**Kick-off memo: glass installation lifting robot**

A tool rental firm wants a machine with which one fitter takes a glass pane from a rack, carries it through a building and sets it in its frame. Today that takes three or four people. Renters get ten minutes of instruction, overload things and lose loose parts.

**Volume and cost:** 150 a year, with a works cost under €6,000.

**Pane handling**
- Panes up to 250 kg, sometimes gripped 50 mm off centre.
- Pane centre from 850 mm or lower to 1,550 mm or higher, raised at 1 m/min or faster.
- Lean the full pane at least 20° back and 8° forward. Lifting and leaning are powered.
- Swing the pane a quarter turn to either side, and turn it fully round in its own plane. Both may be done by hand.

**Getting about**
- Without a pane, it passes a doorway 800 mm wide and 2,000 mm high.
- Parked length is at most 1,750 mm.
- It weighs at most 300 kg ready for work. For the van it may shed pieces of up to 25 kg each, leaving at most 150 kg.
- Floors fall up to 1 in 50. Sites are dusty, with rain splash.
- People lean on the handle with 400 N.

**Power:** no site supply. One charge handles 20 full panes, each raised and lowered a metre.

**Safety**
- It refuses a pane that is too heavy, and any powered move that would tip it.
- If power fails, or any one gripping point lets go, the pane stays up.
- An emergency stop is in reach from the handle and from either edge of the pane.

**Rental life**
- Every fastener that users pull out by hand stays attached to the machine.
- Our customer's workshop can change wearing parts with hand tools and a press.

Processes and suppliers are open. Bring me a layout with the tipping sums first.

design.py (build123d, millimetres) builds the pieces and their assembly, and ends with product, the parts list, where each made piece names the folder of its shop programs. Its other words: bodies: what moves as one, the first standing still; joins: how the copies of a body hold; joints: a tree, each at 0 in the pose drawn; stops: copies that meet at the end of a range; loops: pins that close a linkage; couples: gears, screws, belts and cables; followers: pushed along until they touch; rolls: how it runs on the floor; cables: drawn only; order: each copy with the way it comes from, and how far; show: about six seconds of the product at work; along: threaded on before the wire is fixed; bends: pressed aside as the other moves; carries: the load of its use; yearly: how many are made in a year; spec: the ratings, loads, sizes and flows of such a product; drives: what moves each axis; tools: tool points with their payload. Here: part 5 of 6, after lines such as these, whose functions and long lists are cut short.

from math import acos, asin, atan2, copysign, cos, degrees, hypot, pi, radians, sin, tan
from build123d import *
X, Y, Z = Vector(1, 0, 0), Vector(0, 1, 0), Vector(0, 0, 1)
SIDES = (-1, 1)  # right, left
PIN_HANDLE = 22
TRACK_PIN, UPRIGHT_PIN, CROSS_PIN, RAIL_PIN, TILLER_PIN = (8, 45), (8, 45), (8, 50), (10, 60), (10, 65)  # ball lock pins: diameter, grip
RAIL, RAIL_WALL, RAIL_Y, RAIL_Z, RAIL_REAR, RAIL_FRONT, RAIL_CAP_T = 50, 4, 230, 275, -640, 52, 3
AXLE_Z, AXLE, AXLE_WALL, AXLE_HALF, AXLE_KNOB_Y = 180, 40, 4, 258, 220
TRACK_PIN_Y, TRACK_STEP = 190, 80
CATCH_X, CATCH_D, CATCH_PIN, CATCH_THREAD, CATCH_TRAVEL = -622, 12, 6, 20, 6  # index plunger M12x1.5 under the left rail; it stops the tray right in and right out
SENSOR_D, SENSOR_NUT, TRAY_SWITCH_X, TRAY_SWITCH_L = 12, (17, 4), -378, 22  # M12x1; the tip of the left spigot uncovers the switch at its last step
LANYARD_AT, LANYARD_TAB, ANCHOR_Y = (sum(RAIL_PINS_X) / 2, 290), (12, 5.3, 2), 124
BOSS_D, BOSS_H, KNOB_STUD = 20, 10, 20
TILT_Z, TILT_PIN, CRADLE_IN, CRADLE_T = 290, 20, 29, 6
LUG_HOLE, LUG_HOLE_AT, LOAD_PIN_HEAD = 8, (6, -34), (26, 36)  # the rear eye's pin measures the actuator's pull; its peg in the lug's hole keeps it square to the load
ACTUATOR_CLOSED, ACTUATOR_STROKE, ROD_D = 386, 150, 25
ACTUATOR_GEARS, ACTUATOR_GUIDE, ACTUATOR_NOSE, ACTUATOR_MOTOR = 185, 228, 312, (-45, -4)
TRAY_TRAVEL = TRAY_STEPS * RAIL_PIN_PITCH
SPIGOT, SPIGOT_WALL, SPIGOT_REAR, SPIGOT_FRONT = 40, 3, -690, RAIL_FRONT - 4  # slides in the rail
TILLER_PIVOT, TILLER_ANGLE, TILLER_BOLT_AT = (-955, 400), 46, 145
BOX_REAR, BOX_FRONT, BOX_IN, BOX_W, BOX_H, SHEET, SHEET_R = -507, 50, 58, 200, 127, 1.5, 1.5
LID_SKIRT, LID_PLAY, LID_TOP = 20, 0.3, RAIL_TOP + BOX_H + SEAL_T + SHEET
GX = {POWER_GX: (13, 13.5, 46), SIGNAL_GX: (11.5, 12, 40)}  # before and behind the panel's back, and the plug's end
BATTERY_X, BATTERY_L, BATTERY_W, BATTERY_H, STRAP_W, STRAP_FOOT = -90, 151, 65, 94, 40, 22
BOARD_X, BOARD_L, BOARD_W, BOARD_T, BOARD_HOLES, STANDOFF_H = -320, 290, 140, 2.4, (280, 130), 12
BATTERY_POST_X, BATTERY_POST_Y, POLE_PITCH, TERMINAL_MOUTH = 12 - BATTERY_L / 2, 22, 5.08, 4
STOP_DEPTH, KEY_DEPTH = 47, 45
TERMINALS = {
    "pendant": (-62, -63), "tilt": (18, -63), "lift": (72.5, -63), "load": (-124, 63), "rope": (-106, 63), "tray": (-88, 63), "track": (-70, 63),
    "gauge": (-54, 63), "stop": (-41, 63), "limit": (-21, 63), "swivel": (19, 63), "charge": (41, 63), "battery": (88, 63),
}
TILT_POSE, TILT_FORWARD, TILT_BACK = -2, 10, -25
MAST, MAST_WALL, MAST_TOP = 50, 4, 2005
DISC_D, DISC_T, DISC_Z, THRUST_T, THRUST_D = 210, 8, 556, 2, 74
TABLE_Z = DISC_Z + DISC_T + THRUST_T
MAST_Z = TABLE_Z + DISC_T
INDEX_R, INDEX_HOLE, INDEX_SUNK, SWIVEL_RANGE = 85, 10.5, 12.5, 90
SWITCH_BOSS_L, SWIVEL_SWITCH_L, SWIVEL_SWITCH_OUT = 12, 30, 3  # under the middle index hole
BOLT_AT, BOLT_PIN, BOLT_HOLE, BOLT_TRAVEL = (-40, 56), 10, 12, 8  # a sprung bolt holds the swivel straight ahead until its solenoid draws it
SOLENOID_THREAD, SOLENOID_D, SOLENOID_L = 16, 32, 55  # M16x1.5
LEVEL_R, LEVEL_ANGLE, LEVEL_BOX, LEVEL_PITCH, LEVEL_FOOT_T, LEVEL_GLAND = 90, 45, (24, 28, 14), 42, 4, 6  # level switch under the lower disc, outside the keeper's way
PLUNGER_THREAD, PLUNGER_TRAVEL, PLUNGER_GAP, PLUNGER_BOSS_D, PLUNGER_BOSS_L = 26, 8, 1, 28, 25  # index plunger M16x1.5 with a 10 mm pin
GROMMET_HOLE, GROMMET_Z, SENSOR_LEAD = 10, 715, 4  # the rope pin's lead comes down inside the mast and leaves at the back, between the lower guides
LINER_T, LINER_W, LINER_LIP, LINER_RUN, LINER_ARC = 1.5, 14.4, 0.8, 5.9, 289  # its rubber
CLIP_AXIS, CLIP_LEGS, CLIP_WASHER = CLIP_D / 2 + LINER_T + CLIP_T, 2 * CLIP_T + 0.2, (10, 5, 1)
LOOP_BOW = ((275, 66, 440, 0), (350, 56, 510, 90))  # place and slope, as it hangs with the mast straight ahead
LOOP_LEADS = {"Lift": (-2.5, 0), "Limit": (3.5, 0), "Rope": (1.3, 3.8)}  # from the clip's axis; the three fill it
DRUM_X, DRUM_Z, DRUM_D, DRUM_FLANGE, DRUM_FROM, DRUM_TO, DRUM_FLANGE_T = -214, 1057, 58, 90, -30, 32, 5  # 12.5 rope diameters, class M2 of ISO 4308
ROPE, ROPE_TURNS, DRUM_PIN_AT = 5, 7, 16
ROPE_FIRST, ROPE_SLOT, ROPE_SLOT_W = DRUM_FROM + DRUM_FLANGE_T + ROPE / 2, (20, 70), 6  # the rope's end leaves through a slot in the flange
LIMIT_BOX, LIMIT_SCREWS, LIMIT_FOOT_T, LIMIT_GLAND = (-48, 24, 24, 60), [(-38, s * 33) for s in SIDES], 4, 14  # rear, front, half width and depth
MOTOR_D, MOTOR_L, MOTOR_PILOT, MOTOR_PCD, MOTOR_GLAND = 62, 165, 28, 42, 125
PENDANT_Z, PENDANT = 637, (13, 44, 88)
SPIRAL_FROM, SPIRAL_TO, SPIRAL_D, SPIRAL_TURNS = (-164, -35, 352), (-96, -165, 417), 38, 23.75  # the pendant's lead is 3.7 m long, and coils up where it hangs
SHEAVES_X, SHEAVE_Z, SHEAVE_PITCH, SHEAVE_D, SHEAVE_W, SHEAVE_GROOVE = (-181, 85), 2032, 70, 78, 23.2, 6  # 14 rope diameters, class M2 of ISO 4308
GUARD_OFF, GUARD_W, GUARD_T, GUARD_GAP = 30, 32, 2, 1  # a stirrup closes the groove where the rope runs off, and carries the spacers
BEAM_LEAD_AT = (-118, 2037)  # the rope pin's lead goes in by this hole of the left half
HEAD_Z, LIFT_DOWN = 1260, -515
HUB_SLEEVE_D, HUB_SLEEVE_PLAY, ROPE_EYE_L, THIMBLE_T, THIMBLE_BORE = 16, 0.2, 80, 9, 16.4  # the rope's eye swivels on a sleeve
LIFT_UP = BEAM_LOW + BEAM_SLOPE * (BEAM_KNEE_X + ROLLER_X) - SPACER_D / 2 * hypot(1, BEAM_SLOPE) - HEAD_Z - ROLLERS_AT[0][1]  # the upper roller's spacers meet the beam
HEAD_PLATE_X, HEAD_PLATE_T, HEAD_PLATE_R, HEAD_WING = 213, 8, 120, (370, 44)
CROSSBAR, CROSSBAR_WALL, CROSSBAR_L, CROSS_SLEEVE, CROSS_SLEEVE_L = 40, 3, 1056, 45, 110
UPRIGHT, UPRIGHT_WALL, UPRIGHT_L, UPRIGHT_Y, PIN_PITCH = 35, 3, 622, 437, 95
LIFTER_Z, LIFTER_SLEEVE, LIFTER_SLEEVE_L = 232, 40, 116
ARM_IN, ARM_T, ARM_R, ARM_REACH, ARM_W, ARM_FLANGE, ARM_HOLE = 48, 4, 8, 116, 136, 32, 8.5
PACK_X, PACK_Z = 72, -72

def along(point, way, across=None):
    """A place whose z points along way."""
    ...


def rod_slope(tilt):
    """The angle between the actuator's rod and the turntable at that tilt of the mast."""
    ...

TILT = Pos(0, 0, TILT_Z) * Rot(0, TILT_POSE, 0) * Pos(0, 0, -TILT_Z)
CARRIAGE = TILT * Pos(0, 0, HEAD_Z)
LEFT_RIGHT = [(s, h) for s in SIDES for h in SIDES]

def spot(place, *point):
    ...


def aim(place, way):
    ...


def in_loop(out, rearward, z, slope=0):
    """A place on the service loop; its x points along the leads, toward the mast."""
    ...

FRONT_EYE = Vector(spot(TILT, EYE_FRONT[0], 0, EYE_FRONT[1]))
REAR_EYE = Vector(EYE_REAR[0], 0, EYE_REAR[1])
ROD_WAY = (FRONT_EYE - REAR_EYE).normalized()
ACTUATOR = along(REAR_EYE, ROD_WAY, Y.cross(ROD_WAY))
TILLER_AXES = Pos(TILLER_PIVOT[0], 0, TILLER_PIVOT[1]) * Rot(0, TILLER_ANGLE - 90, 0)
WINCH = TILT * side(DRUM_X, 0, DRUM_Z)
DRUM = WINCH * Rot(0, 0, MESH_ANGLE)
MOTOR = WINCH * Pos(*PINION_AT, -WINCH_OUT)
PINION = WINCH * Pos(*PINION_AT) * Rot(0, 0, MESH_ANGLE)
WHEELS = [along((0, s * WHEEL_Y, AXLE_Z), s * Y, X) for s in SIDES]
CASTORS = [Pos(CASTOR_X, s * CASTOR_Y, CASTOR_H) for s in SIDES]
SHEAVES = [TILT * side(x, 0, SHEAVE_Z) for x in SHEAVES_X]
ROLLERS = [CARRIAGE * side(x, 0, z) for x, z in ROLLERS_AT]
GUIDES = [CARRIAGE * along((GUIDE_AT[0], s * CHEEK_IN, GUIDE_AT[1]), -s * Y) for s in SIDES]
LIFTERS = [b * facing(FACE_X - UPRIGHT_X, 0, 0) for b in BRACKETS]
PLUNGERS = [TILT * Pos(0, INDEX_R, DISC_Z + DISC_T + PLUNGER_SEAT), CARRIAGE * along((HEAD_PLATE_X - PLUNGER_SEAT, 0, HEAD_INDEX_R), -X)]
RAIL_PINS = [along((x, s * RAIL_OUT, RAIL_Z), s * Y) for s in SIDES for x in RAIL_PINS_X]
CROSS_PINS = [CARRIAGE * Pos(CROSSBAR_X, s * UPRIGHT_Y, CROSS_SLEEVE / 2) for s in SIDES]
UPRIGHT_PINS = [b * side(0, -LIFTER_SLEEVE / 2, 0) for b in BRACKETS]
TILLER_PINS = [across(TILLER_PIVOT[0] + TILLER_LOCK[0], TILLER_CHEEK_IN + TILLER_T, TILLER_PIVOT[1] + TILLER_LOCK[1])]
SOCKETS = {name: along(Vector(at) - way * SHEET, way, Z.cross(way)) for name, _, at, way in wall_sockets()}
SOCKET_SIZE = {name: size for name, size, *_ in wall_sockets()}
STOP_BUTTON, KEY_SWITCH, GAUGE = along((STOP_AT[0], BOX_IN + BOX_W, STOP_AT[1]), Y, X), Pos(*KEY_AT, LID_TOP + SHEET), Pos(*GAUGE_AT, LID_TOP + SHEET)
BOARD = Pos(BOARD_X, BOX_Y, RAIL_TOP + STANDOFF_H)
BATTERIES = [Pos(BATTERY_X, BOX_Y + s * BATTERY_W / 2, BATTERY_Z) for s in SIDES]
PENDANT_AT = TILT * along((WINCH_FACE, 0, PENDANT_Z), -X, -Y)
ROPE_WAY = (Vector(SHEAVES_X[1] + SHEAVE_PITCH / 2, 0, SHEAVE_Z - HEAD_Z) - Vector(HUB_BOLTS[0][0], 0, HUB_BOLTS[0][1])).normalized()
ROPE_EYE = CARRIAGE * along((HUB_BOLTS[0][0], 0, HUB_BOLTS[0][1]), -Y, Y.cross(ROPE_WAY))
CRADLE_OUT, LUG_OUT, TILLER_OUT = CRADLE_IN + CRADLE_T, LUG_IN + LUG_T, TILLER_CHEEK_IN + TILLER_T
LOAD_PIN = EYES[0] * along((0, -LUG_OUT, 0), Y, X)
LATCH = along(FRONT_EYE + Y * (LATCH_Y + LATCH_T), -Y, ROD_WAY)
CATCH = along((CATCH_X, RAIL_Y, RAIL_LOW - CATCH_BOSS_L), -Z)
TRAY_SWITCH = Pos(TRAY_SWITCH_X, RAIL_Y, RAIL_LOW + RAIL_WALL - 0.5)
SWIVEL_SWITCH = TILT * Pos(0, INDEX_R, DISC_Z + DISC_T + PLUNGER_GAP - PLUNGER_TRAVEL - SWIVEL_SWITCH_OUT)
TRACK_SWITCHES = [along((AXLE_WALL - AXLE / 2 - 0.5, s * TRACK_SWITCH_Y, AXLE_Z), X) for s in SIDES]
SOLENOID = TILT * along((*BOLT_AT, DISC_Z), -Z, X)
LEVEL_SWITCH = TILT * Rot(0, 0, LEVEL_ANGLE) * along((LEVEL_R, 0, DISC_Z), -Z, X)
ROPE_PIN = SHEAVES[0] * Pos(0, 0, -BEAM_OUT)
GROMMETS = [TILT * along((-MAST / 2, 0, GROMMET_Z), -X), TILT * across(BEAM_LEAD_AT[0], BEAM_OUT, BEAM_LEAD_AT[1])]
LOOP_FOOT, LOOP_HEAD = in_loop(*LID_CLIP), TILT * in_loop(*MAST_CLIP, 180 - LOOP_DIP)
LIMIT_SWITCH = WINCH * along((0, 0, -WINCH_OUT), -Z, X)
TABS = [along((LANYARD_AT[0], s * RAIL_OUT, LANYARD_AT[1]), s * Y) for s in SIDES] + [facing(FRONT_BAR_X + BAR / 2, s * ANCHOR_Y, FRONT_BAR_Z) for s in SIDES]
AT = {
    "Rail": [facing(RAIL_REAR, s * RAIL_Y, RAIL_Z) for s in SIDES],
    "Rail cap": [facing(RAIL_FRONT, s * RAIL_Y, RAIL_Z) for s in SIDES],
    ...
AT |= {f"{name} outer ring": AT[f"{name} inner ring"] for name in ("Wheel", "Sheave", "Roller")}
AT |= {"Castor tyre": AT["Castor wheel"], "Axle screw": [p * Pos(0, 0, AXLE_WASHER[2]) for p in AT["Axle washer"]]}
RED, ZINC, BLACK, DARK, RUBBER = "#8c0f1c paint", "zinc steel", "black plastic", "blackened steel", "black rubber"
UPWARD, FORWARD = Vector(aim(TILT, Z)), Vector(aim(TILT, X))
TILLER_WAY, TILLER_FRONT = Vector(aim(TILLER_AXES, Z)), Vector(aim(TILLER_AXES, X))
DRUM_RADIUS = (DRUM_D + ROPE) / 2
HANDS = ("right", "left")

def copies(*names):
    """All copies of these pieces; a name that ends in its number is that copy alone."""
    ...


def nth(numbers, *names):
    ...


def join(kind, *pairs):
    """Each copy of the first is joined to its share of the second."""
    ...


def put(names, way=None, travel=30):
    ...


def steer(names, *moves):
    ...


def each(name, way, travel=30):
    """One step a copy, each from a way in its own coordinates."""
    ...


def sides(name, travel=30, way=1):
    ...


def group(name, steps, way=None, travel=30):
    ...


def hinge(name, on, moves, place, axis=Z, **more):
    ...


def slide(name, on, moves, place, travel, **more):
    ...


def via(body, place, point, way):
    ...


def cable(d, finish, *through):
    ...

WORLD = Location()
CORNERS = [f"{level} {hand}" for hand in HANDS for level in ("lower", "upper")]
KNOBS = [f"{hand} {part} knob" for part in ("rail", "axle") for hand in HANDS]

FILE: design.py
LOCKS = {  # the piece: its size, and for each copy its name and the body that it sticks in
    "Rail pin": (RAIL_PIN, [(f"{end} {hand} rail pin", "chassis") for hand in HANDS for end in ("rear", "front")]),
    "Track pin": (TRACK_PIN, [(f"{hand} track pin", "chassis") for hand in HANDS]),
    "Tiller pin": (TILLER_PIN, [("tiller pin", "tray")]),
    "Cross pin": (CROSS_PIN, [(f"{hand} cross pin", f"{hand} upright") for hand in HANDS]),
    "Upright pin": (UPRIGHT_PIN, [(f"{corner} lifter pin", f"{corner} lifter") for corner in CORNERS]),
}
PULLED = {name: sum(size) + 5 for size, pins in LOCKS.values() for name, _ in pins} | {name: 360 for name in KNOBS} | {"tray catch": CATCH_TRAVEL}

bodies = {
    "chassis": [],
    "tray": copies("Tray side", "Tray inner", "Tray back", "Castor pad", "Deck", "Tray bar", "Tray spigot", "Ballast", "Castor plate", "Castor bolt")
    + copies("Tiller base", "Tiller cheek", "Tiller stop", "Tiller cover", "Deck bolt", "Deck nut", "Tiller pivot", "Tiller pivot nut"),
    **{f"{hand} stub axle": nth(k + 1, "Stub axle", "Wheel spacer", "Wheel washer", "Wheel bolt") + nth((2 * k + 1, 2 * k + 2), "Wheel inner ring") for k, hand in enumerate(HANDS)},
    **{f"{hand} wheel": nth(k + 1, "Tyre", "Wheel centre") + nth((2 * k + 1, 2 * k + 2), "Wheel outer ring") for k, hand in enumerate(HANDS)},
    **{f"{hand} castor": nth(k + 1, "Castor fork") for k, hand in enumerate(HANDS)},
    **{f"{hand} castor wheel": nth(k + 1, "Castor wheel", "Castor tyre") for k, hand in enumerate(HANDS)},
    **{name: nth(k + 1, "Star knob") for k, name in enumerate(KNOBS)},
    "tray catch": copies("Catch pin"),
    **{name: nth(k + 1, piece, f"{piece} button") for piece, (_, pins) in LOCKS.items() for k, (name, _) in enumerate(pins)},
    "tiller": copies("Tiller socket", "Tiller sleeve", "Tiller", "Tiller boss", "Handle bar", "Grip", "Tiller plug", "Tiller bolt", "Tiller nut"),
    "actuator": copies("Actuator case", "Actuator guide", "Actuator nose"),
    "rod": copies("Actuator rod"),
    "post": copies("Tilt post", "Stop pad", "Pivot sleeve", "Tilt bush", "Swivel block", "Swivel bush", "Lower disc", "Front lug", "Thrust ring", "Eye pin", "Eye nut-2")
    + copies("Switch boss", "Swivel switch", "Sensor nut-2", "Solenoid", "Level switch", "Level screw"),
    "swivel bolt": copies("Solenoid bolt"),
    "swivel latch": copies("Swivel latch"),
    "mast": copies("Upper disc", "Mast foot", "Kingpin", "Keeper", "Keeper sleeve", "Keeper washer", "Plunger boss-1", "Plunger body-1", "Mast", "Mast pin")
    + copies("Winch post", "Post boss", "Post plug", "Brace", "Brace pad", "Pendant", "Pendant stop", "Loop bracket") + nth(2, "Cable clip", "Cable clip liner", "Clip screw")
    + copies("Drum boss", "Pinion boss", "Inner pinion bush", "Rope leaf", "Leaf screw", "Leaf nut", "Limit switch", "Limit screw")
    + copies("Winch base", "Winch gear side", "Winch motor side", "Winch washer", "Winch bolt", "Drum bush", "Pinion bush", "Winch motor", "Motor screw", "Winch cover", "Cover screw")
    + copies("Right beam", "Left beam", "Beam bolt", "Beam nut", "Rope guard", "Guard bolt", "Guard nut", "Sheave inner ring", "Sheave spacer", "Sheave axle") + nth(1, "Axle washer", "Axle screw")
    + copies("Rope pin", "Rope pin washer", "Rope pin screw", "Grommet"),
    "swivel lock": ["Plunger pin-1"],
    "drum": copies("Drum", "Drum shaft", "Drum pin", "Rope coil", "Rope clamp", "Rope screw", "Limit spindle", "Gear wheel", "Gear key", "End washer-1", "End screw-1"),
    "pinion": copies("Pinion", "Coupling", "Coupling screw", "Motor key", "Motor shaft"),
    **{f"{end} sheave": nth(k + 1, "Sheave", "Sheave outer ring", "Circlip") for k, end in enumerate(("rear", "front"))},
    "carriage": copies("Cheek", "Roller inner ring", "Bearing spacer", "Roller spacer", "Roller axle", "Guide screw", "Guide nut", "Guide sleeve", "Top guide bolt", "Top guide nut", "Slide pad", "Pad screw", "Pad nut")
    + copies("Hub side", "Hub plate", "Hub", "Hub rib", "Index disc", "Hub sleeve", "Eye spacer", "Hub bolt", "Hub nut", "Head bush", "Rear head bush")
    + copies("Plunger boss-2", "Plunger body-2", "Steady screw", "Steady nut") + nth((2, 3), "Axle washer", "Axle screw"),
    **{f"{end} roller": nth(k + 1, "Roller") + nth((2 * k + 1, 2 * k + 2), "Roller outer ring") for k, end in enumerate(("upper", "lower"))},
    **{f"{hand} guide": nth(k + 1, "Guide roller") for k, hand in enumerate(HANDS)},
    "top guide": copies("Top guide"),
    "head lock": ["Plunger pin-2"],
    "rope eye": copies("Rope eye"),
    "head": copies("Head shaft", "End washer-2", "End screw-2", "Head plate", "Crossbar", "Crossbar boss", "Head washer", "Head nut", "Crossbar plug"),
    **{f"{hand} upright": nth(k + 1, "Cross sleeve", "Upright") + nth((2 * k + 1, 2 * k + 2), "Upright plug") for k, hand in enumerate(HANDS)},
    **{
        f"{corner} lifter": nth(k + 1, "Lifter sleeve", "Lifter body", "Lifter foam", "Lifter lip", "Lifter face", "Lifter pack")
        + nth((2 * k + 1, 2 * k + 2), "Lifter arm") + nth(range(4 * k + 1, 4 * k + 5), "Lifter spring", "Spring bolt")
        for k, corner in enumerate(CORNERS)
    },
}

# Screws that end in a tapped hole or a plain nut take medium threadlocker, and are listed as plain threads
joins = (
    # MIG welds, made in jigs before any coat; butt welds and the ends of bosses are dressed flush
    join("weld", ("Axle gusset", "Axle tube"), ("Axle gusset", "Rail"), ("Axle gusset", "Tie bar"), ("Rail", "Front bar"), ("Rail cap", "Rail"), ("Box bracket", "Rail-2"))
    + join("weld", ("Cradle cheek", "Axle tube"), ("Cradle cheek", "Tie bar"), ("Cradle cheek", "Front bar"), ("Cross end", "Cross member"), ("Cross end", "Rail"), ("Rear lug", "Cross member"))
    + join("weld", ("Knob boss-1", "Rail-1"), ("Knob boss-2", "Rail-2"), ("Knob boss-3", "Axle tube"), ("Knob boss-4", "Axle tube"), ("Catch boss", "Rail-2"))
    + join("weld", ("Tray side", "Tray back"), ("Tray inner", "Tray back"), ("Castor pad", "Tray side"), ("Castor pad", "Tray inner"), ("Castor pad", "Tray back"))
    + join("weld", ("Tray inner", "Deck"), ("Tray spigot", "Tray side"), ("Tray spigot", "Tray bar"), ("Tray inner", "Tray bar"))
    + join("weld", ("Tiller cheek", "Tiller base"), ("Tiller cheek", "Tiller cover"), ("Tiller cheek", "Tiller stop"), ("Tiller sleeve", "Tiller socket"), ("Tiller boss", "Tiller"), ("Handle bar", "Tiller"))
    + join("weld", ("Pivot sleeve", "Tilt post"), ("Swivel block", "Tilt post"), ("Lower disc", "Swivel block"), ("Front lug", "Swivel block"), ("Front lug", "Lower disc"))
    + join("weld", ("Stop pad", "Tilt post"), ("Switch boss", "Lower disc"), ("Drum boss-1", "Winch motor side"), ("Drum boss-2", "Winch gear side"), ("Pinion boss", "Winch gear side"))
    + join("weld", ("Mast foot", "Upper disc"), ("Mast", "Mast foot"), ("Plunger boss-1", "Upper disc"), ("Winch post", "Upper disc"), ("Post boss", "Winch post"), ("Brace pad", "Mast foot"), ("Loop bracket", "Upper disc"))
    + join("weld", ("Brace", "Upper disc"), ("Brace", "Winch post"), ("Brace", "Brace pad"), ("Left beam", "Right beam"), ("Winch gear side", "Winch base"), ("Winch motor side", "Winch base"))
    + join("weld", ("Hub side", "Hub plate"), ("Hub", "Hub plate"), ("Hub rib", "Hub"), ("Hub rib", "Hub plate"), ("Hub rib", "Index disc"), ("Index disc", "Hub"), ("Plunger boss-2", "Index disc"))
    + join("weld", ("Crossbar boss", "Crossbar"), ("Head plate", "Crossbar"), ("Cross sleeve", "Upright"), ("Lifter arm", "Lifter sleeve"))
    + join("press", ("Wheel outer ring", "Wheel centre"), ("Sheave outer ring", "Sheave"), ("Roller outer ring", "Roller"), ("Drum pin", "Drum"), ("Mast pin", "Mast foot"), ("Mast pin", "Kingpin"))
    + join("press", ("Tilt bush", "Pivot sleeve"), ("Swivel bush", "Swivel block"), ("Head bush", "Hub"), ("Rear head bush", "Hub"))
    + join("press", ("Drum bush", "Drum boss"), ("Pinion bush", "Pinion boss"), ("Inner pinion bush", "Pinion boss"))
    + join("press", ("Grip", "Handle bar"), ("Tiller plug", "Tiller"), ("Post plug", "Winch post"), ("Crossbar plug", "Crossbar"), ("Upright plug", "Upright"))
    + join("press", ("Clinch nut", "Box"), ("Floor nut", "Box"), ("Lid nut", "Box lid"), ("Standoff", "Box"), ("Strap stud", "Box"), ("Guard nut", "Rope guard"))  # self-clinching: the sheet flows into an undercut
    + join("snap", ("Circlip", "Sheave"), ("Battery gauge", "Switch panel"), ("Lifter pack", "Lifter body"), ("Grommet-1", "Mast"), ("Grommet-2", "Left beam"))
    + join("linked", ("Rope coil", "Drum"))
    + join("magnet", ("Pendant", "Winch post"))
    + join("glue", ("Battery foam", "Battery strap"), ("Lid seal", "Box lid"), ("Switch panel", "Box lid"))
    + join("rests", *[(f"Ballast-{3 * k + 1}", f"{wall}-{k + 1}") for k in (0, 1) for wall in ("Tray side", "Tray inner")], *[(f"Ballast-{k + 1}", f"Ballast-{k}") for k in (1, 2, 4, 5)])
)


def setting(name, on, place, travel, locks, holds_by, comes_out=True):
    """A tube that slides on or in another once its pins are out and its knobs are loose."""
    return slide(name, on, name, place, travel, comes_out=comes_out, after={lock: PULLED[lock] for lock in locks}, holds_by=holds_by)


UPRIGHT_IN = UPRIGHT_Y - (CROSS_SLEEVE_L + HEAD_WING[0]) / 2
LIFTER_IN = (LIFTER_Z - (LIFTER_SLEEVE_L + CROSS_SLEEVE) / 2, LIFTER_Z - ARM_IN - ARM_T - CROSS_SLEEVE / 2 - PIN_HANDLE)  # lower, upper
TILT_RANGE = [TILT_BACK - TILT_POSE, TILT_FORWARD - TILT_POSE]
STROKE_POSE = (FRONT_EYE - REAR_EYE).length - ACTUATOR_CLOSED
TRAY_LOCKS = [name for name in PULLED if " rail " in name] + ["tray catch"]
TRACK_LOCKS = [f"{hand} {lock}" for lock in ("track pin", "axle knob") for hand in HANDS]
SWIVEL_FREE = {"swivel lock": PLUNGER_TRAVEL, "swivel bolt": BOLT_TRAVEL}
joints = [
    *[slide(name, on, name, place, [0, PULLED[name]], comes_out=True) for piece, (_, pins) in LOCKS.items() for (name, on), place in zip(pins, AT[piece])],
    *[hinge(name, "chassis", name, place, range=[0, 360 * KNOB_STUD / 1.5], pitch=1.5, comes_out=True) | {"type": "screw"} for name, place in zip(KNOBS, AT["Star knob"])],
    slide("tray catch", "chassis", "tray catch", CATCH, [0, CATCH_TRAVEL], holds_by="hand"),
    setting("tray", "chassis", along((RAIL_REAR, 0, RAIL_Z), -X), [0, TRAY_TRAVEL], TRAY_LOCKS, ["Rail pin-1", "Tray spigot-1"]),
    *[setting(f"{hand} stub axle", "chassis", WHEELS[k], [0, TRACK_STEP], TRACK_LOCKS[k::2], nth(k + 1, "Track pin", "Stub axle"), False) for k, hand in enumerate(HANDS)],
    *[hinge(f"{hand} wheel", f"{hand} stub axle", f"{hand} wheel", Pos(p.position), Y) for hand, p in zip(HANDS, WHEELS)],
    *[hinge(f"{hand} castor", "tray", f"{hand} castor", p) for hand, p in zip(HANDS, CASTORS)],
    *[hinge(f"{hand} castor wheel", f"{hand} castor", f"{hand} castor wheel", p) for hand, p in zip(HANDS, AT["Castor wheel"])],
    hinge("tiller", "tray", "tiller", TILLER_AXES, Y, range=[0, 90 - TILLER_ANGLE], after={"tiller pin": PULLED["tiller pin"]}, holds_by=["Tiller pin-1", "Tiller socket-1"]),
    hinge("tilt", "chassis", "post", Pos(0, 0, TILT_Z), Y, range=TILT_RANGE),
    hinge("actuator swing", "chassis", "actuator", ACTUATOR, Y),
    slide("stroke", "actuator", "rod", ACTUATOR, [-STROKE_POSE, ACTUATOR_STROKE - STROKE_POSE]),
    # Leaned back, a loaded mast would swing round by itself. So the latch locks the swivel there, and the swivel switch lets the mast tilt only with the plunger home in the middle hole.
    hinge("swivel latch", "post", "swivel latch", LATCH, -Z, range=[rod_slope(TILT_POSE) - rod_slope(tilt) for tilt in (TILT_FORWARD, TILT_BACK)]),
    # The bolt holds the mast straight ahead while it leans either way, or carries more than the track bears sideways. Its solenoid draws it when the plunger is pulled and all is well.
    slide("swivel bolt", "post", "swivel bolt", SOLENOID, [0, BOLT_TRAVEL], holds_by=["Solenoid-1", "Solenoid bolt-1"]),
    slide("swivel lock", "mast", "swivel lock", PLUNGERS[0], [0, PLUNGER_TRAVEL], holds_by=["Plunger body-1", "Plunger pin-1"]),
    hinge("swivel", "post", "mast", TILT * Pos(0, 0, TABLE_Z), range=[-SWIVEL_RANGE, SWIVEL_RANGE], after=SWIVEL_FREE, holds_by=["Plunger pin-1", "Lower disc-1"]),
    slide("lift", "mast", "carriage", CARRIAGE, [LIFT_DOWN, LIFT_UP]),
    hinge("drum", "mast", "drum", DRUM),
    hinge("pinion", "mast", "pinion", PINION),
    *[hinge(f"{end} sheave", "mast", f"{end} sheave", p) for end, p in zip(("rear", "front"), SHEAVES)],
    *[hinge(f"{end} roller", "carriage", f"{end} roller", p) for end, p in zip(("upper", "lower"), ROLLERS)],
    *[hinge(f"{hand} guide", "carriage", f"{hand} guide", p) for hand, p in zip(HANDS, GUIDES)],
    hinge("top guide", "carriage", "top guide", AT["Top guide"][0]),
    slide("head lock", "carriage", "head lock", PLUNGERS[1], [0, PLUNGER_TRAVEL], holds_by=["Plunger body-2", "Plunger pin-2"]),
    hinge("head", "carriage", "head", AT["Head plate"][0], after={"head lock": PLUNGER_TRAVEL}, holds_by=["Plunger pin-2", "Head plate-1"]),
    hinge("rope eye", "carriage", "rope eye", ROPE_EYE, slack=True, holds_by="load"),
    *[
        setting(f"{hand} upright", "head", AT["Crossbar plug"][k], [-UPRIGHT_IN, 0], [f"{hand} cross pin"], [f"Cross pin-{k + 1}", "Crossbar-1"])
        for k, hand in enumerate(HANDS)
    ],
    *[
        setting(f"{corner} lifter", f"{HANDS[k // 2]} upright", AT["Upright plug"][k], [-LIFTER_IN[k % 2], 0], [f"{corner} lifter pin"], [f"Upright pin-{k + 1}", f"Upright-{k // 2 + 1}"])
        for k, corner in enumerate(CORNERS)
    ],
]

# Supply and drivers
#   Battery rail: two 12 V 9 Ah batteries in series, 24 V, on 4 mm2 leads. Both drives together take 14.8 A at their rating and 19.4 A at their peak, through the 25 A fuse F1.
#   Control rail: 24 V, 1.3 A, straight from the battery through the 3 A fuse F2. The capped charging socket (1.5 A) feeds it through a diode. Key switch, box stop and pendant stop lie in series in it.
#   Drive rail: 24 V behind the 30 A main relay K1. K1 closes only while a run button is held, so letting go, either stop or the key cuts both drives even if a reversing relay sticks.
#   Tilt actuator, 7.5 A, peak 8.9 A: self-resetting 10 A breaker F3, 30 A reversing relays K2 and K3, snubber, 3-pin socket, 2-core lead. Its end switches are built in, and its screw holds the load.
#   Winch motor, 6.5 A: self-resetting 10 A breaker F4, 30 A reversing relays K4 and K5, snubber, 5-pin socket, 5-core lead. Q1 chops its return, and holds start and stall to the peak of 9.7 A.
#     Its load-pressure brake holds the pane unless the motor drives it down, so the motor draws current both ways and the load can't overhaul it.
#     Its spring brake, 0.5 A, is fed from behind key and stops through both contacts of K7. K7 holds only while UP or DOWN is called past the limit switch and the shunt finds over 0.3 A in the motor.
#     Its thermal switch is the return of the coils of K4, K5 and K7. So letting go, a stop, the key, a limit, heat, a blown fuse or an open brush or pin each closes the brake.
#   Pendant: stop button and two interlocked pairs of hold-to-run buttons on the coils of K2 to K5, 6-pin socket, 6-core spiral lead. It reaches either edge of the pane, and its magnet holds it on the tiller for travel.
#   Load pin, 24 V: 12 mA unloaded and 0.8 mA less for each kN of pull, to the comparator U2, which holds K6 in. K6 drops, and opens UP and FORWARD, at the tipping limit or if the lead breaks. 4-pin socket, 3-core lead.
#   Rope pin, 24 V: the same signal, to U2. Over 275 kg, or if the lead breaks, K10 drops and takes the supply from swivel switch and level switch. 8-pin socket, 3-core lead inside the mast.
#   Tray switch, 24 V: gives the higher tipping limit only while the tray is right out. 3-pin socket, 3-core lead.
#   Track switches, 24 V: in series behind the tray switch. K9 is in while all three are on, or the rope pin finds under 137 kg. 7-pin socket, two 3-core leads.
#   Swivel switch: holds K8 in, which closes the return of the coils of K2 and K3, and feeds K6. 6-pin socket, 2-core lead.
#   Level switch, 24 V, and solenoid bolt, 0.3 A: with the plunger out, the level switch feeds the solenoid, and K6 too, through K9. A 3-core and a 2-core lead on the swivel switch's plug.
#   Limit switch on the drum shaft: opens UP or DOWN 15 mm before the carriage's stops. 5-pin socket, 4-core lead beside the motor's.
#   The leads of winch motor, limit switch and rope pin are flexing-grade PUR cable. They cross tilt and swivel together, in a service loop of 460 mm between a P-clip on the lid and one on the turntable.
#   Each vacuum lifter has its own battery, pump, sensor and alarm, so no lead crosses the lift or the head joint.


def terminal(name, pole=0):
    x, y = TERMINALS[name]
    return via("chassis", BOARD, (x + pole * POLE_PITCH, y + copysign(TERMINAL_MOUTH, y), BOARD_T), Z)


def inside(point, way):
    return via("chassis", WORLD, point, way)


def post_of(battery, s, way):
    return via("chassis", BATTERIES[battery], (BATTERY_POST_X, s * BATTERY_POST_Y, BATTERY_H + 3), way)


def plug_end(name, way=1):
    return via("chassis", SOCKETS[name], (0, 0, GX[SOCKET_SIZE[name]][2]), way * Z)


def socket_back(name, off=0):
    return via("chassis", SOCKETS[name], (off, 0, -GX[SOCKET_SIZE[name]][1]), Z)


def spiral():
    """The coils of the pendant's lead, by quarter turns."""
    axis = Vector(SPIRAL_TO) - Vector(SPIRAL_FROM)
    place, pitch = along(SPIRAL_FROM, axis, axis.cross(Z)), axis.length / SPIRAL_TURNS
    return [via("chassis", place * Rot(0, 0, 90 * k), (SPIRAL_D / 2, 0, pitch * k / 4), (0, pi * SPIRAL_D, pitch)) for k in range(round(4 * SPIRAL_TURNS) + 1)]


def service_loop(name):
    """A lead's way from the lid's clip to the mast's. Only the clips hold it: the whole bow between them is slack, and opens out as the mast swivels or tilts."""
    jaws = lambda body, clip: [via(body, clip, (s * LINER_W / 2, *LOOP_LEADS[name]), X) for s in SIDES]
    bow = [via("chassis", in_loop(*at), (0, *LOOP_LEADS[name]), X) for at in LOOP_BOW]
    return jaws("chassis", LOOP_FOOT) + bow + jaws("mast", LOOP_HEAD)


def over_lid(name, d, r):
    """A lead from the outer wall lies on the lid behind the clip, and turns into it on that radius."""
    y, z = LOOP_LEADS[name]
    run = [via("chassis", LOOP_FOOT, (x, y + 2 * r, d / 2 - CLIP_AXIS + 0.5), -X) for x in (130, -LINER_W / 2)]
    return run + [via("chassis", LOOP_FOOT, (-LINER_W / 2 - r, y + r, z), -Y)]

def swivel_lead(k, *through):
    """One of three leads that run side by side from the swivel plug, and lie flat on the lid where the service loop passes over them."""
    off = Vector(k, 0.5 * k, 0) * 3
    flat = [inside(Vector(x, y, LID_TOP + 2.5) + off, (0.3, -1, 0)) for x, y in ((-95, 270), (-75, 200))]
    return cable(3, RUBBER, plug_end("Swivel"), inside(Vector(-165, 316, 392) + off, (1, 0, 0.4)), *flat, *through)


def track_lead(k, *through):
    """From the track plug under the left rail and along its inside."""
    off = Z * 3.2 * k
    start = [plug_end("Track"), inside((-312 + 3.2 * k, 320, 300), -Z), inside(Vector(-300, 262, 240) - off, (0.2, -1, -0.1)), inside(Vector(-280, 212, 241) - off, (0.6, -1, 0.2))]
    start += [inside(Vector(-235, 194, 262) - off, X), inside(Vector(-130, 194, 262) - off, X)]
    return cable(3, RUBBER, *start, *through, via("chassis", TRACK_SWITCHES[1 - k], (0, 0, -TRAY_SWITCH_L - 5), Z))


def lanyard(lock, pin, out):
    """A loop of thin wire from a lock pin's neck to the sleeve or cheek beside it."""
    name, on = lock
    return cable(1.2, "stainless steel", via(name, pin, out * 6 + Z * 10, out + Z), via(on, pin, out * 65 + Z * 16, -Z), via(on, pin, out * 14, -out - Z * 0.2))


def tab_lanyard(lock, pin, tab):
    """A loop of thin wire that hangs from a lock pin's neck to a tab on the frame."""
    neck, out = Vector(spot(pin, 0, 0, 10)) - Z * 6, Vector(aim(tab, Z))
    end = Vector(spot(tab, 0, 0, 1)) - Z * LANYARD_TAB[0] / 2
    low = Vector((neck + end).X / 2, (neck + end).Y / 2, neck.Z - 28) + out * 8
    return cable(1.2, "stainless steel", via(lock[0], WORLD, neck, -Z), inside(low, end - neck - Z * (end - neck).Z), inside(end, Z - out * 0.3))


ROPE_R = SHEAVE_PITCH / 2
ROPE_START = Vector(-DRUM_RADIUS, 0, ROPE_FIRST + (ROPE_TURNS - 1) * (ROPE - 0.1))
ROPE_RISE = Vector(SHEAVES_X[0] - ROPE_R - DRUM_X, SHEAVE_Z - DRUM_Z, 0) - ROPE_START
INNER_LEADS = (("Load", -462, 195, 356, (-0.6, -1, 0)), ("Tray", -380, 200, 352, X), ("Track", -350, 192, 362, X), ("Rope", -330, 178, 392, X), ("Limit", -275, 196, 385, X), ("Swivel", -240, 186, 368, X))
cables = [
    cable(
        ROPE, ZINC,
        via("drum", WINCH, ROPE_START, ROPE_RISE),
        via("mast", WINCH, ROPE_START + ROPE_RISE * 0.05, ROPE_RISE),
        via("mast", SHEAVES[0], (-ROPE_R, 0, 0), ROPE_RISE),
        via("mast", SHEAVES[0], (0, ROPE_R, 0), X),
        via("mast", SHEAVES[1], (0, ROPE_R, 0), X),
        via("mast", SHEAVES[1], (ROPE_R, 0, 0), (-ROPE_WAY.X, -ROPE_WAY.Z, 0)),
        via("carriage", ROPE_EYE, (0, ROPE_EYE_L, 0), -Y),  # it ends in the eye, which swivels on the carriage
    ),
    cable(
        7, RUBBER,
        plug_end("Tilt"), inside((-218, -30, 332), (0, -1, 0)), inside((-220, -62, 385), (0, -0.1, 1)), via("actuator", ACTUATOR, (*ACTUATOR_MOTOR[::-1], ACTUATOR_GUIDE + 60), (0, 0.4, -1)),
        via("actuator", ACTUATOR, (*ACTUATOR_MOTOR[::-1], ACTUATOR_GUIDE + 12), -Z),
    ),
    cable(
        6, RUBBER,
        plug_end("Pendant"), *spiral(), inside((-150, -170, 402), (-1, 0.3, -0.2)), inside((-196, -125, 425), (-0.6, 0.5, 1)), inside((-238, -95, 540), (0, 0.2, 1)),
        via("mast", TILT, (-225, -45, PENDANT_Z + 40), (1, 0.5, 0.9)), via("mast", PENDANT_AT, (0, PENDANT[2] / 2 + 24, 28), (0, -0.2, -1)), via("mast", PENDANT_AT, (0, PENDANT[2] / 2, PENDANT[0] / 2), -Y),
    ),
    cable(
        7, RUBBER,
        plug_end("Lift"), inside((-134, -21, 376), (0.4, 0, 1)), inside((-104, 56, 437), (0.2, 1, 0.2)), *service_loop("Lift"),
        via("mast", TILT, (-54, 92, 720), (0.1, 0.1, 1)), via("mast", TILT, (-45, 185, 1015), Z),
        via("mast", MOTOR, (MOTOR_D / 2 + 17, 0, -MOTOR_GLAND), -X),
    ),
    cable(
        5, RUBBER,
        plug_end("Limit"), inside((-208, 322, 405), (0.8, 0, 1)), *over_lid("Limit", 5, 20), *service_loop("Limit"), via("mast", TILT, (-64, 93, 720), (0.1, 0.1, 1)),
        via("mast", TILT, (-53, 197, 1008), (-0.2, 0, 1)), via("mast", TILT, (-125, 182, 1056), (-1, -0.1, 0)), via("mast", TILT, (-192, 165, DRUM_Z), (-1, -0.6, 0)),
        via("mast", LIMIT_SWITCH, (0, 0, LIMIT_BOX[3] + LIMIT_GLAND), -Z),
    ),
    swivel_lead(-1, via("post", SOLENOID, (-6, -30, SOLENOID_L + 28), (0.2, 1, -0.1)), via("post", SOLENOID, (0, 0, SOLENOID_L), -Z)),
    swivel_lead(0, via("post", SWIVEL_SWITCH, (-14, 24, -SWIVEL_SWITCH_L - 38), (0.5, -1, 0.4)), via("post", SWIVEL_SWITCH, (0, 0, -SWIVEL_SWITCH_L - 5), Z)),
    swivel_lead(1, via("post", TILT, (35, 100, DISC_Z - 52), (1, -1, 0.4)), via("post", LEVEL_SWITCH, (0, 0, LEVEL_BOX[2] + LEVEL_GLAND), -Z)),
    cable(
        SENSOR_LEAD, RUBBER,
        plug_end("Rope"), inside((-234, 324, 405), (1, 0, 0.8)), *over_lid("Rope", SENSOR_LEAD, 24), *service_loop("Rope"), via("mast", TILT, (-61, 88, 629), (-0.1, -1, -0.2)),
        via("mast", TILT, (-72, 30, MAST_Z + 32), -Y), via("mast", TILT, (-70, 12, MAST_Z + 32), -Y), via("mast", TILT, (-62, 0, MAST_Z + 48), (0.3, 0, 1)), via("mast", TILT, (-52, 0, GROMMET_Z - 25), (0.1, 0, 1)),
        via("mast", GROMMETS[0], (0, 0, 3), -Z), via("mast", GROMMETS[0], (0, 0, -8), -Z), via("mast", TILT, (0, 0, GROMMET_Z + 20), Z), via("mast", TILT, (0, 0, MAST_TOP), Z),
        via("mast", TILT, (-35, 0, BEAM_LEAD_AT[1]), -X), via("mast", TILT, (BEAM_LEAD_AT[0] + 25, 0, BEAM_LEAD_AT[1]), -X), via("mast", GROMMETS[1], (0, 0, -8), Z), via("mast", GROMMETS[1], (0, 0, 25), Z),
        via("mast", ROPE_PIN, (GUARD_OFF, 0, -LOAD_PIN_HEAD[1] - 24), -X), via("mast", ROPE_PIN, (0, 0, -LOAD_PIN_HEAD[1]), Z),
    ),
    track_lead(0, inside((-80, 150, 215), (0, -1, -1)), inside((-68, 108, 184), (0.3, -1, -0.3))),
    track_lead(1, inside((-88, 140, 215), (0, -1, -0.6)), inside((-72, 40, 195), -Y), inside((-66, -70, 184), -Y)),
    cable(4, RUBBER, plug_end("Tray"), inside((-355, 320, 305), -Z), inside((-372, 280, 228), (-0.2, -0.7, -0.7)), inside((-378, 244, 212), -Y), via("chassis", TRAY_SWITCH, (0, 0, -TRAY_SWITCH_L - 5), Z)),
    cable(4, RUBBER, plug_end("Load"), inside((-574, 170, 310), -Z), inside((-545, 160, 284), (1, -0.5, 0)), inside((-496, 110, 283), (0.3, -1, 0)), via("chassis", LOAD_PIN, (0, 0, 2 * LUG_OUT + LOAD_PIN_HEAD[1]), -Z)),
    cable(4, "red plastic", terminal("battery", -0.5), inside((-212, 224, 395), (1, 0, 0.6)), post_of(1, 1, X)),
    cable(4, BLACK, terminal("battery", 0.5), inside((-212, 165, 390), (0.4, -1, 0.3)), post_of(0, -1, X)),
    cable(4, "blue plastic", post_of(0, 1, -X), via("chassis", BATTERIES[0], (BATTERY_POST_X - 22, BATTERY_W / 2, BATTERY_H + 6), Y), post_of(1, -1, X)),
    *[cable(d, "grey plastic", terminal(name.lower()), inside((x, BOX_IN + y, z), X), socket_back(name)) for name, d, x, y, z in (("Tilt", 5, -265, 52, 362), ("Lift", 6, -195, 28, 352), ("Pendant", 6, -290, 52, 385))],
    *[cable(4, "grey plastic", terminal(name.lower()), inside((x, y, z), way), socket_back(name)) for name, x, y, z, way in INNER_LEADS],
    *[cable(2, colour, terminal("charge", s / 2), inside((-380, 200 + 3 * s, 366), -X), socket_back("Charge", -3 * s)) for s, colour in zip(SIDES, ("red plastic", BLACK))],
    cable(2, "red plastic", terminal("stop", -0.5), inside((-415, 190, 372), -X), via("chassis", KEY_SWITCH, (-6, 0, -KEY_DEPTH), Z)),
    cable(2, "red plastic", via("chassis", KEY_SWITCH, (6, 0, -KEY_DEPTH), -Z), inside((-425, 198, 378), (1, -0.3, 0.2)), via("chassis", STOP_BUTTON, (-6, 0, -STOP_DEPTH), Z)),
    cable(2, "red plastic", terminal("stop", 0.5), inside((-374, 196, 380), (-1, -0.3, 0.2)), via("chassis", STOP_BUTTON, (6, 0, -STOP_DEPTH), Z)),
    *[cable(2, colour, terminal("gauge", s / 2), inside((-415 + 4 * s, 145, 380), (-1, -1, 0)), via("chassis", GAUGE, (10 * s, 0, -20), Z)) for s, colour in zip(SIDES, (BLACK, "red plastic"))],
    *[cable(2, colour, *[via(f"{corner} lifter", p, (x, 8 * s, PACK_Z), -X) for x in (PACK_X, PACK_X - 8)]) for corner, p in zip(CORNERS, LIFTERS) for s, colour in zip(SIDES, (BLACK, "red plastic"))],
    *[lanyard(lock, pin, Vector(-0.8, -0.6, 0)) for lock, pin in zip(LOCKS["Upright pin"][1], UPRIGHT_PINS)],
    *[lanyard(lock, pin, Vector(-0.6, -0.8 * s, 0)) for s, lock, pin in zip(SIDES, LOCKS["Cross pin"][1], CROSS_PINS)],
    *[tab_lanyard(lock, pin, TABS[k // 2]) for k, (lock, pin) in enumerate(zip(LOCKS["Rail pin"][1], RAIL_PINS))],
    lanyard(LOCKS["Tiller pin"][1][0], TILLER_PINS[0], Y),  # forward along the cheek, above the ballast
    *[
        cable(
            1.2, "stainless steel",
            via(f"{hand} track pin", WORLD, (-AXLE / 2 - 10, s * TRACK_PIN_Y, AXLE_Z + 6), Z), inside((-5, s * (TRACK_PIN_Y - 30), 210), (1, -s, 0)),
            inside((60, s * ANCHOR_Y, 208), (1, -0.2 * s, 0.5)), inside(Vector(spot(tab, 0, 0, 1)) - Z * LANYARD_TAB[0] / 2, Z - X * 0.2),
        )
        for s, hand, tab in zip(SIDES, HANDS, TABS[2:])
    ],
]


def pin_steps(piece):
    return [put(bodies[name], aim(place, Z), PULLED[name]) for (name, _), place in zip(LOCKS[piece][1], AT[piece])]


def wheel_steps(k, s):
    near, far = 2 * k + 1, 2 * k + 2
    rings = lambda n: nth(n, "Wheel inner ring", "Wheel outer ring")
    return group(f"{HANDS[k]} wheel", [put(nth(k + 1, "Wheel centre", "Tyre")), put(rings(near), -s * Y, 20), put(f"Wheel spacer-{k + 1}", s * Y, 55), put(rings(far), s * Y, 20)], s * Y, 70)


def sheave_steps(k):
    guard = group(f"rope guard {k}", [put(f"Rope guard-{k}"), put(f"Guard nut-{k}", Y, 10)], SIDES[k - 1] * FORWARD, 85)
    steps = [put(f"Sheave-{k}"), put(nth(k, "Sheave inner ring", "Sheave outer ring"), -Y, 25), put(f"Circlip-{k}", -Y, 10), *guard, put(f"Sheave spacer-{2 * k - 1}", Y), put(f"Sheave spacer-{2 * k}", -Y)]
    return group(f"sheave {k}", steps, -UPWARD, 110)


def roller_steps(k):
    rings = lambda n: nth(n, "Roller inner ring", "Roller outer ring")
    return group(f"roller {k}", [put(f"Roller-{k}"), put(rings(2 * k - 1), Y, 15), put(f"Bearing spacer-{k}", -Y, 35), put(rings(2 * k), -Y, 15)], -Y, 85)


def cheek_steps(k, s):
    screws = range(6 * k + 1, 6 * k + 7)
    steps = [put(f"Cheek-{k + 1}"), put(nth((2 * k + 1, 2 * k + 2), "Slide pad"), -s * Y, 10), put(nth(screws, "Pad screw"), -s * Y, 20), put(nth(screws, "Pad nut"), s * Y, 10)]
    return steps + [put(f"Guide roller-{k + 1}", -s * Y, 10), put(f"Guide screw-{k + 1}", -s * Y, 35), put(f"Guide nut-{k + 1}", s * Y, 10)]


def lifter_steps(k):
    way, four = LEFT_RIGHT[k][1] * UPWARD, range(4 * k + 1, 4 * k + 5)
    bracket = [put(f"Lifter sleeve-{k + 1}"), put(f"Lifter arm-{2 * k + 1}", -UPWARD, 20), put(f"Lifter arm-{2 * k + 2}", UPWARD, 20)]
    lifter = [put(nth(four, "Lifter spring"), FORWARD, 10), put(nth(k + 1, "Lifter body", "Lifter foam", "Lifter lip", "Lifter face"), FORWARD, 90), put(nth(four, "Spring bolt"), -FORWARD, 35), put(f"Lifter pack-{k + 1}", Y, 50)]
    return group(f"lifter {k + 1}", bracket + lifter, way, 150) + [pin_steps("Upright pin")[k], put(f"Upright plug-{k + 1}", way, 20)]


# Cradle, cross member and turntable are welded, and reamed or bored, each by itself, before rails, end plates or mast stand in the tool's way
cradle = [put("Axle tube"), put(nth((3, 4), "Knob boss"), -Z), put("Cradle cheek", Z), put("Tie bar", -X, 90), put("Front bar", X)]
cross_member = [{"group": "lugged tube", "steps": [put("Cross member"), put("Rear lug", X + Z)]}, put("@lugged tube"), *sides("Cross end")]
turntable = [put("Upper disc"), put("Mast foot", UPWARD, 15), put("Plunger boss-1", UPWARD, 15)]
front_frame = [
    *group("cradle", cradle), *sides("Axle gusset", 25), put("Rail", Z, 60), put("Rail cap", X),
    put(nth((1, 2), "Knob boss"), -Z), put("Catch boss", -Z), *group("cross member", cross_member, Z, 100), put("Box bracket", Z),
]
ballast_tray = [put("Tray back"), *sides("Tray side"), put("Castor pad", -Z), put("Tray inner", Z, 70), put("Deck", Z), put("Tray spigot", X, 60), put("Tray bar", X, 40)]
battery_box = [
    put("Box"), *each("Clinch nut", Z, 10), put("Floor nut", Z, 130), put("Standoff", -Z, 12), put("Strap stud", -Z, 15),
    *[step for name in SOCKETS for step in each(f"{name} socket", -Z, 20)], *each("Socket nut", Z, 15), *each("Signal nut", Z, 15), put("Front screw", X, 10),
    put("Relay board", Z, 130), put("Board screw", Z, 130), put("Stop button", Y, 55), put("Switch nut-1", -Y, 50), put("Battery tray", Z, 130), put("Battery-1", Z, 130), put("Battery-2", Z, 130),
    *group("battery strap", [put("Battery strap"), put("Battery foam", -Z, 100)], Z, 130), put("Strap nut", Z, 130),
    *group("lid", [put("Box lid"), put("Lid nut", -Z, 25), put("Lid seal", -Z, 25), put("Switch panel", Z), put("Key switch", Z, 50), put("Switch nut-2", -Z, 50), put("Battery gauge", Z, 25)], Z, 50), *each("Lid screw", Z, 10),
]
tilt_post = [
    put("Tilt post"), put("Pivot sleeve", -UPWARD), put("Swivel block", UPWARD), put("Lower disc", UPWARD, 15), put("Front lug", -FORWARD), put("Stop pad", -FORWARD), put("Switch boss", -UPWARD),
    *sides("Tilt bush", 20), put("Swivel bush-1", UPWARD, 135), put("Swivel bush-2", UPWARD, 45), *group("swivel switch", [put("Swivel switch"), put("Sensor nut-2", UPWARD, 20)], -UPWARD, 20),
    put("Level switch", -UPWARD, 10), put("Level screw", -UPWARD, 15),
]
mast = [
    *group("turntable", turntable), put("Mast", UPWARD, 20), put("Brace pad", -FORWARD), *group("winch post", [put("Winch post"), put("Post boss", -FORWARD, 40)], UPWARD, 20), *sides("Brace"), put("Loop bracket", UPWARD, 20),
    put("Kingpin", -UPWARD, 115), put("Mast pin", -Y, 65), put("Grommet-1", -FORWARD, 10),
]
winch = [
    put("Winch base"), put("Winch gear side", -Y), put("Winch motor side", Y), *sides("Drum boss", 20, -1), put("Pinion boss", -Y, 35),
    *sides("Drum bush", 20, -1), put("Inner pinion bush", -Y, 35), put("Pinion bush", -Y, 15),
    put("Pinion", -Y, 65), *each("Motor key", Z, 8)[:1], put("Coupling", Y, 70),
    *group("winch motor", [put(["Winch motor", "Motor shaft"]), *each("Motor key", Z, 8)[1:]], Y, 45), *each("Coupling screw", Z, 100), steer(nth((1, 2), "Motor screw"), -16 * Y, 40 * UPWARD), steer(nth((3, 4), "Motor screw"), -16 * Y, -100 * UPWARD),
    put("Rope leaf", -FORWARD, 40), put("Leaf screw", -FORWARD, 20), put("Leaf nut", FORWARD, 10),
    *group("drum", [put("Drum"), put("Rope coil") | {"in_place": "wound"}, put("Rope clamp", Y, 10), put("Rope screw", Y, 15)], -FORWARD, 110),
    put("Drum shaft", Y, 140), *each("Drum pin", -Z, 62), *each("Gear key", Z, 10), put("Gear wheel", -Y, 35), put("End washer-1", -Y, 10), put("End screw-1", -Y, 20), put("Winch cover", -Y, 40), put("Cover screw", -Y, 45),
    put(["Limit switch", "Limit spindle"], Y, 25), put("Limit screw", Y, 15),
]
hub = [
    put("Hub plate"), put("Hub side", -FORWARD), put("Hub", FORWARD), put("Hub rib", UPWARD), put("Index disc", FORWARD, 15), put("Plunger boss-2", FORWARD),
    put("Rear head bush", FORWARD, 80), put("Head bush", FORWARD, 30),
    put("Head shaft", FORWARD, 85), put("End washer-2", -FORWARD, 15), put("End screw-2", -FORWARD, 20), put(["Plunger body-2", "Plunger pin-2"], -FORWARD, 36),
    *group("steady screw", [put("Steady screw"), put("Steady nut", FORWARD, 20)], -FORWARD, 15),
    *group("rope eye", [put("Hub sleeve-1"), put("Rope eye", Y), *each("Eye spacer", Z, 20)], UPWARD, 50), put(nth((2, 3), "Hub sleeve"), -FORWARD, 50),
]
carriage = [
    *cheek_steps(1, 1), put("Roller axle", Y, 80), put(nth((1, 3), "Roller spacer"), -Y, 70), *roller_steps(1), *roller_steps(2), put(nth((2, 4), "Roller spacer"), -Y, 20),
    put("Guide sleeve", -Y), put("Top guide", -Y, 65), *group("hub", hub, FORWARD, 80), *group("right cheek", cheek_steps(0, -1), -Y),
    put(nth((2, 3), "Axle washer"), -Y, 10), put(nth((2, 3), "Axle screw"), -Y, 20), put("Top guide bolt", -Y, 90), put("Top guide nut", Y, 15), put("Hub bolt", -Y, 90), put("Hub nut", Y, 15),
]
top_beam = [
    put("Right beam"), put("Left beam", Y), *sheave_steps(1), *sheave_steps(2), put("Sheave axle", -Y, 65), put("Axle washer-1", Y, 10), put("Axle screw-1", Y, 20),
    put("Rope pin", Y, 65), put("Rope pin washer", -Y, 10), put("Rope pin screw", -Y, 20), put("Guard bolt", -Y, 15), put("Grommet-2", Y, 10),
]
order = [
    *group("front frame", front_frame),
    *group("ballast tray", ballast_tray, -X, SPIGOT_FRONT - RAIL_REAR + 10), *pin_steps("Rail pin"), put(["Catch body", "Catch pin"], -Z, 30),
    *group("tray switch", [put("Tray switch"), put("Sensor nut-1", Z, 10)], -Z, 10), *each("Lanyard tab", Z, 10), *each("Lanyard screw", Z, 10),
    *[put(nth(k, "Castor plate", "Castor fork", "Castor wheel", "Castor tyre"), -Z) for k in (1, 2)], *[steer(nth(range(k + 1, 9, 2), "Castor bolt"), -14.2 * Z, 45 * s * Y) for k, s in enumerate(SIDES)],
    *sides("Stub axle", 240), *pin_steps("Track pin"), put("Star knob", -Z, 25),
    *[step for k, hand in enumerate(HANDS) for step in group(f"{hand} track switch", [put(f"Track switch-{k + 1}"), put(f"Sensor nut-{k + 3}", X, 10)], -X, 10)],
    *[step for k, s in enumerate(SIDES) for step in wheel_steps(k, s)], *sides("Wheel washer", 10), *sides("Wheel bolt", 25),
    *group("tiller bracket", [put("Tiller base"), put("Tiller cheek", Z), put("Tiller stop", -TILLER_FRONT, 40), put("Tiller cover", X + Z)], Z), put("Deck bolt", Z, 30), put("Deck nut", -Z, 15),
    *group("tiller socket", [put("Tiller socket"), put("Tiller sleeve", -Y, 50)], TILLER_WAY, 130), put("Tiller pivot", -Y, 80), put("Tiller pivot nut", Y, 20), *pin_steps("Tiller pin"),
    *group("tiller", [put("Tiller"), put("Tiller boss", TILLER_FRONT, 35), put("Handle bar", -Y, 220), *sides("Grip", 160), put("Tiller plug", TILLER_WAY, 20)], TILLER_WAY, 95), put("Tiller bolt", TILLER_FRONT, 50), put("Tiller nut", -TILLER_FRONT, 15),
    put(["Actuator case", "Actuator guide", "Actuator nose", "Actuator rod"], Z, 60), put("Load pin", Y, 60), put("Eye nut-1", -Y, 20),
    *group("tilt post", tilt_post, Z, 130), put("Tilt pin", -Y, 100), put("Tilt nut", Y, 25), put("Swivel latch", -ROD_WAY, 30), put("Eye pin", Y, 65), put("Eye nut-2", -Y, 20),
    put("Stop sleeve", Z, 70), put("Stop bolt", -Y, 85), put("Stop nut", Y, 15), put("Thrust ring", UPWARD, 10),
    {"group": "battery box", "steps": battery_box}, steer("@battery box", 70 * Z, 250 * Y), put("Box bolt", -Z, 20), *[step for name in AT if name.endswith(("plug", "cap")) and name.split()[0] in SOCKETS for step in each(name, Z, 15)],
    put(["Solenoid", "Solenoid bolt"], -UPWARD, 20), *group("mast", mast, UPWARD, 150), *[put(name, -UPWARD, 25) for name in ("Keeper sleeve", "Keeper washer", "Keeper")],
    put(["Plunger body-1", "Plunger pin-1"], UPWARD, 40), put("Post plug", UPWARD, 20),
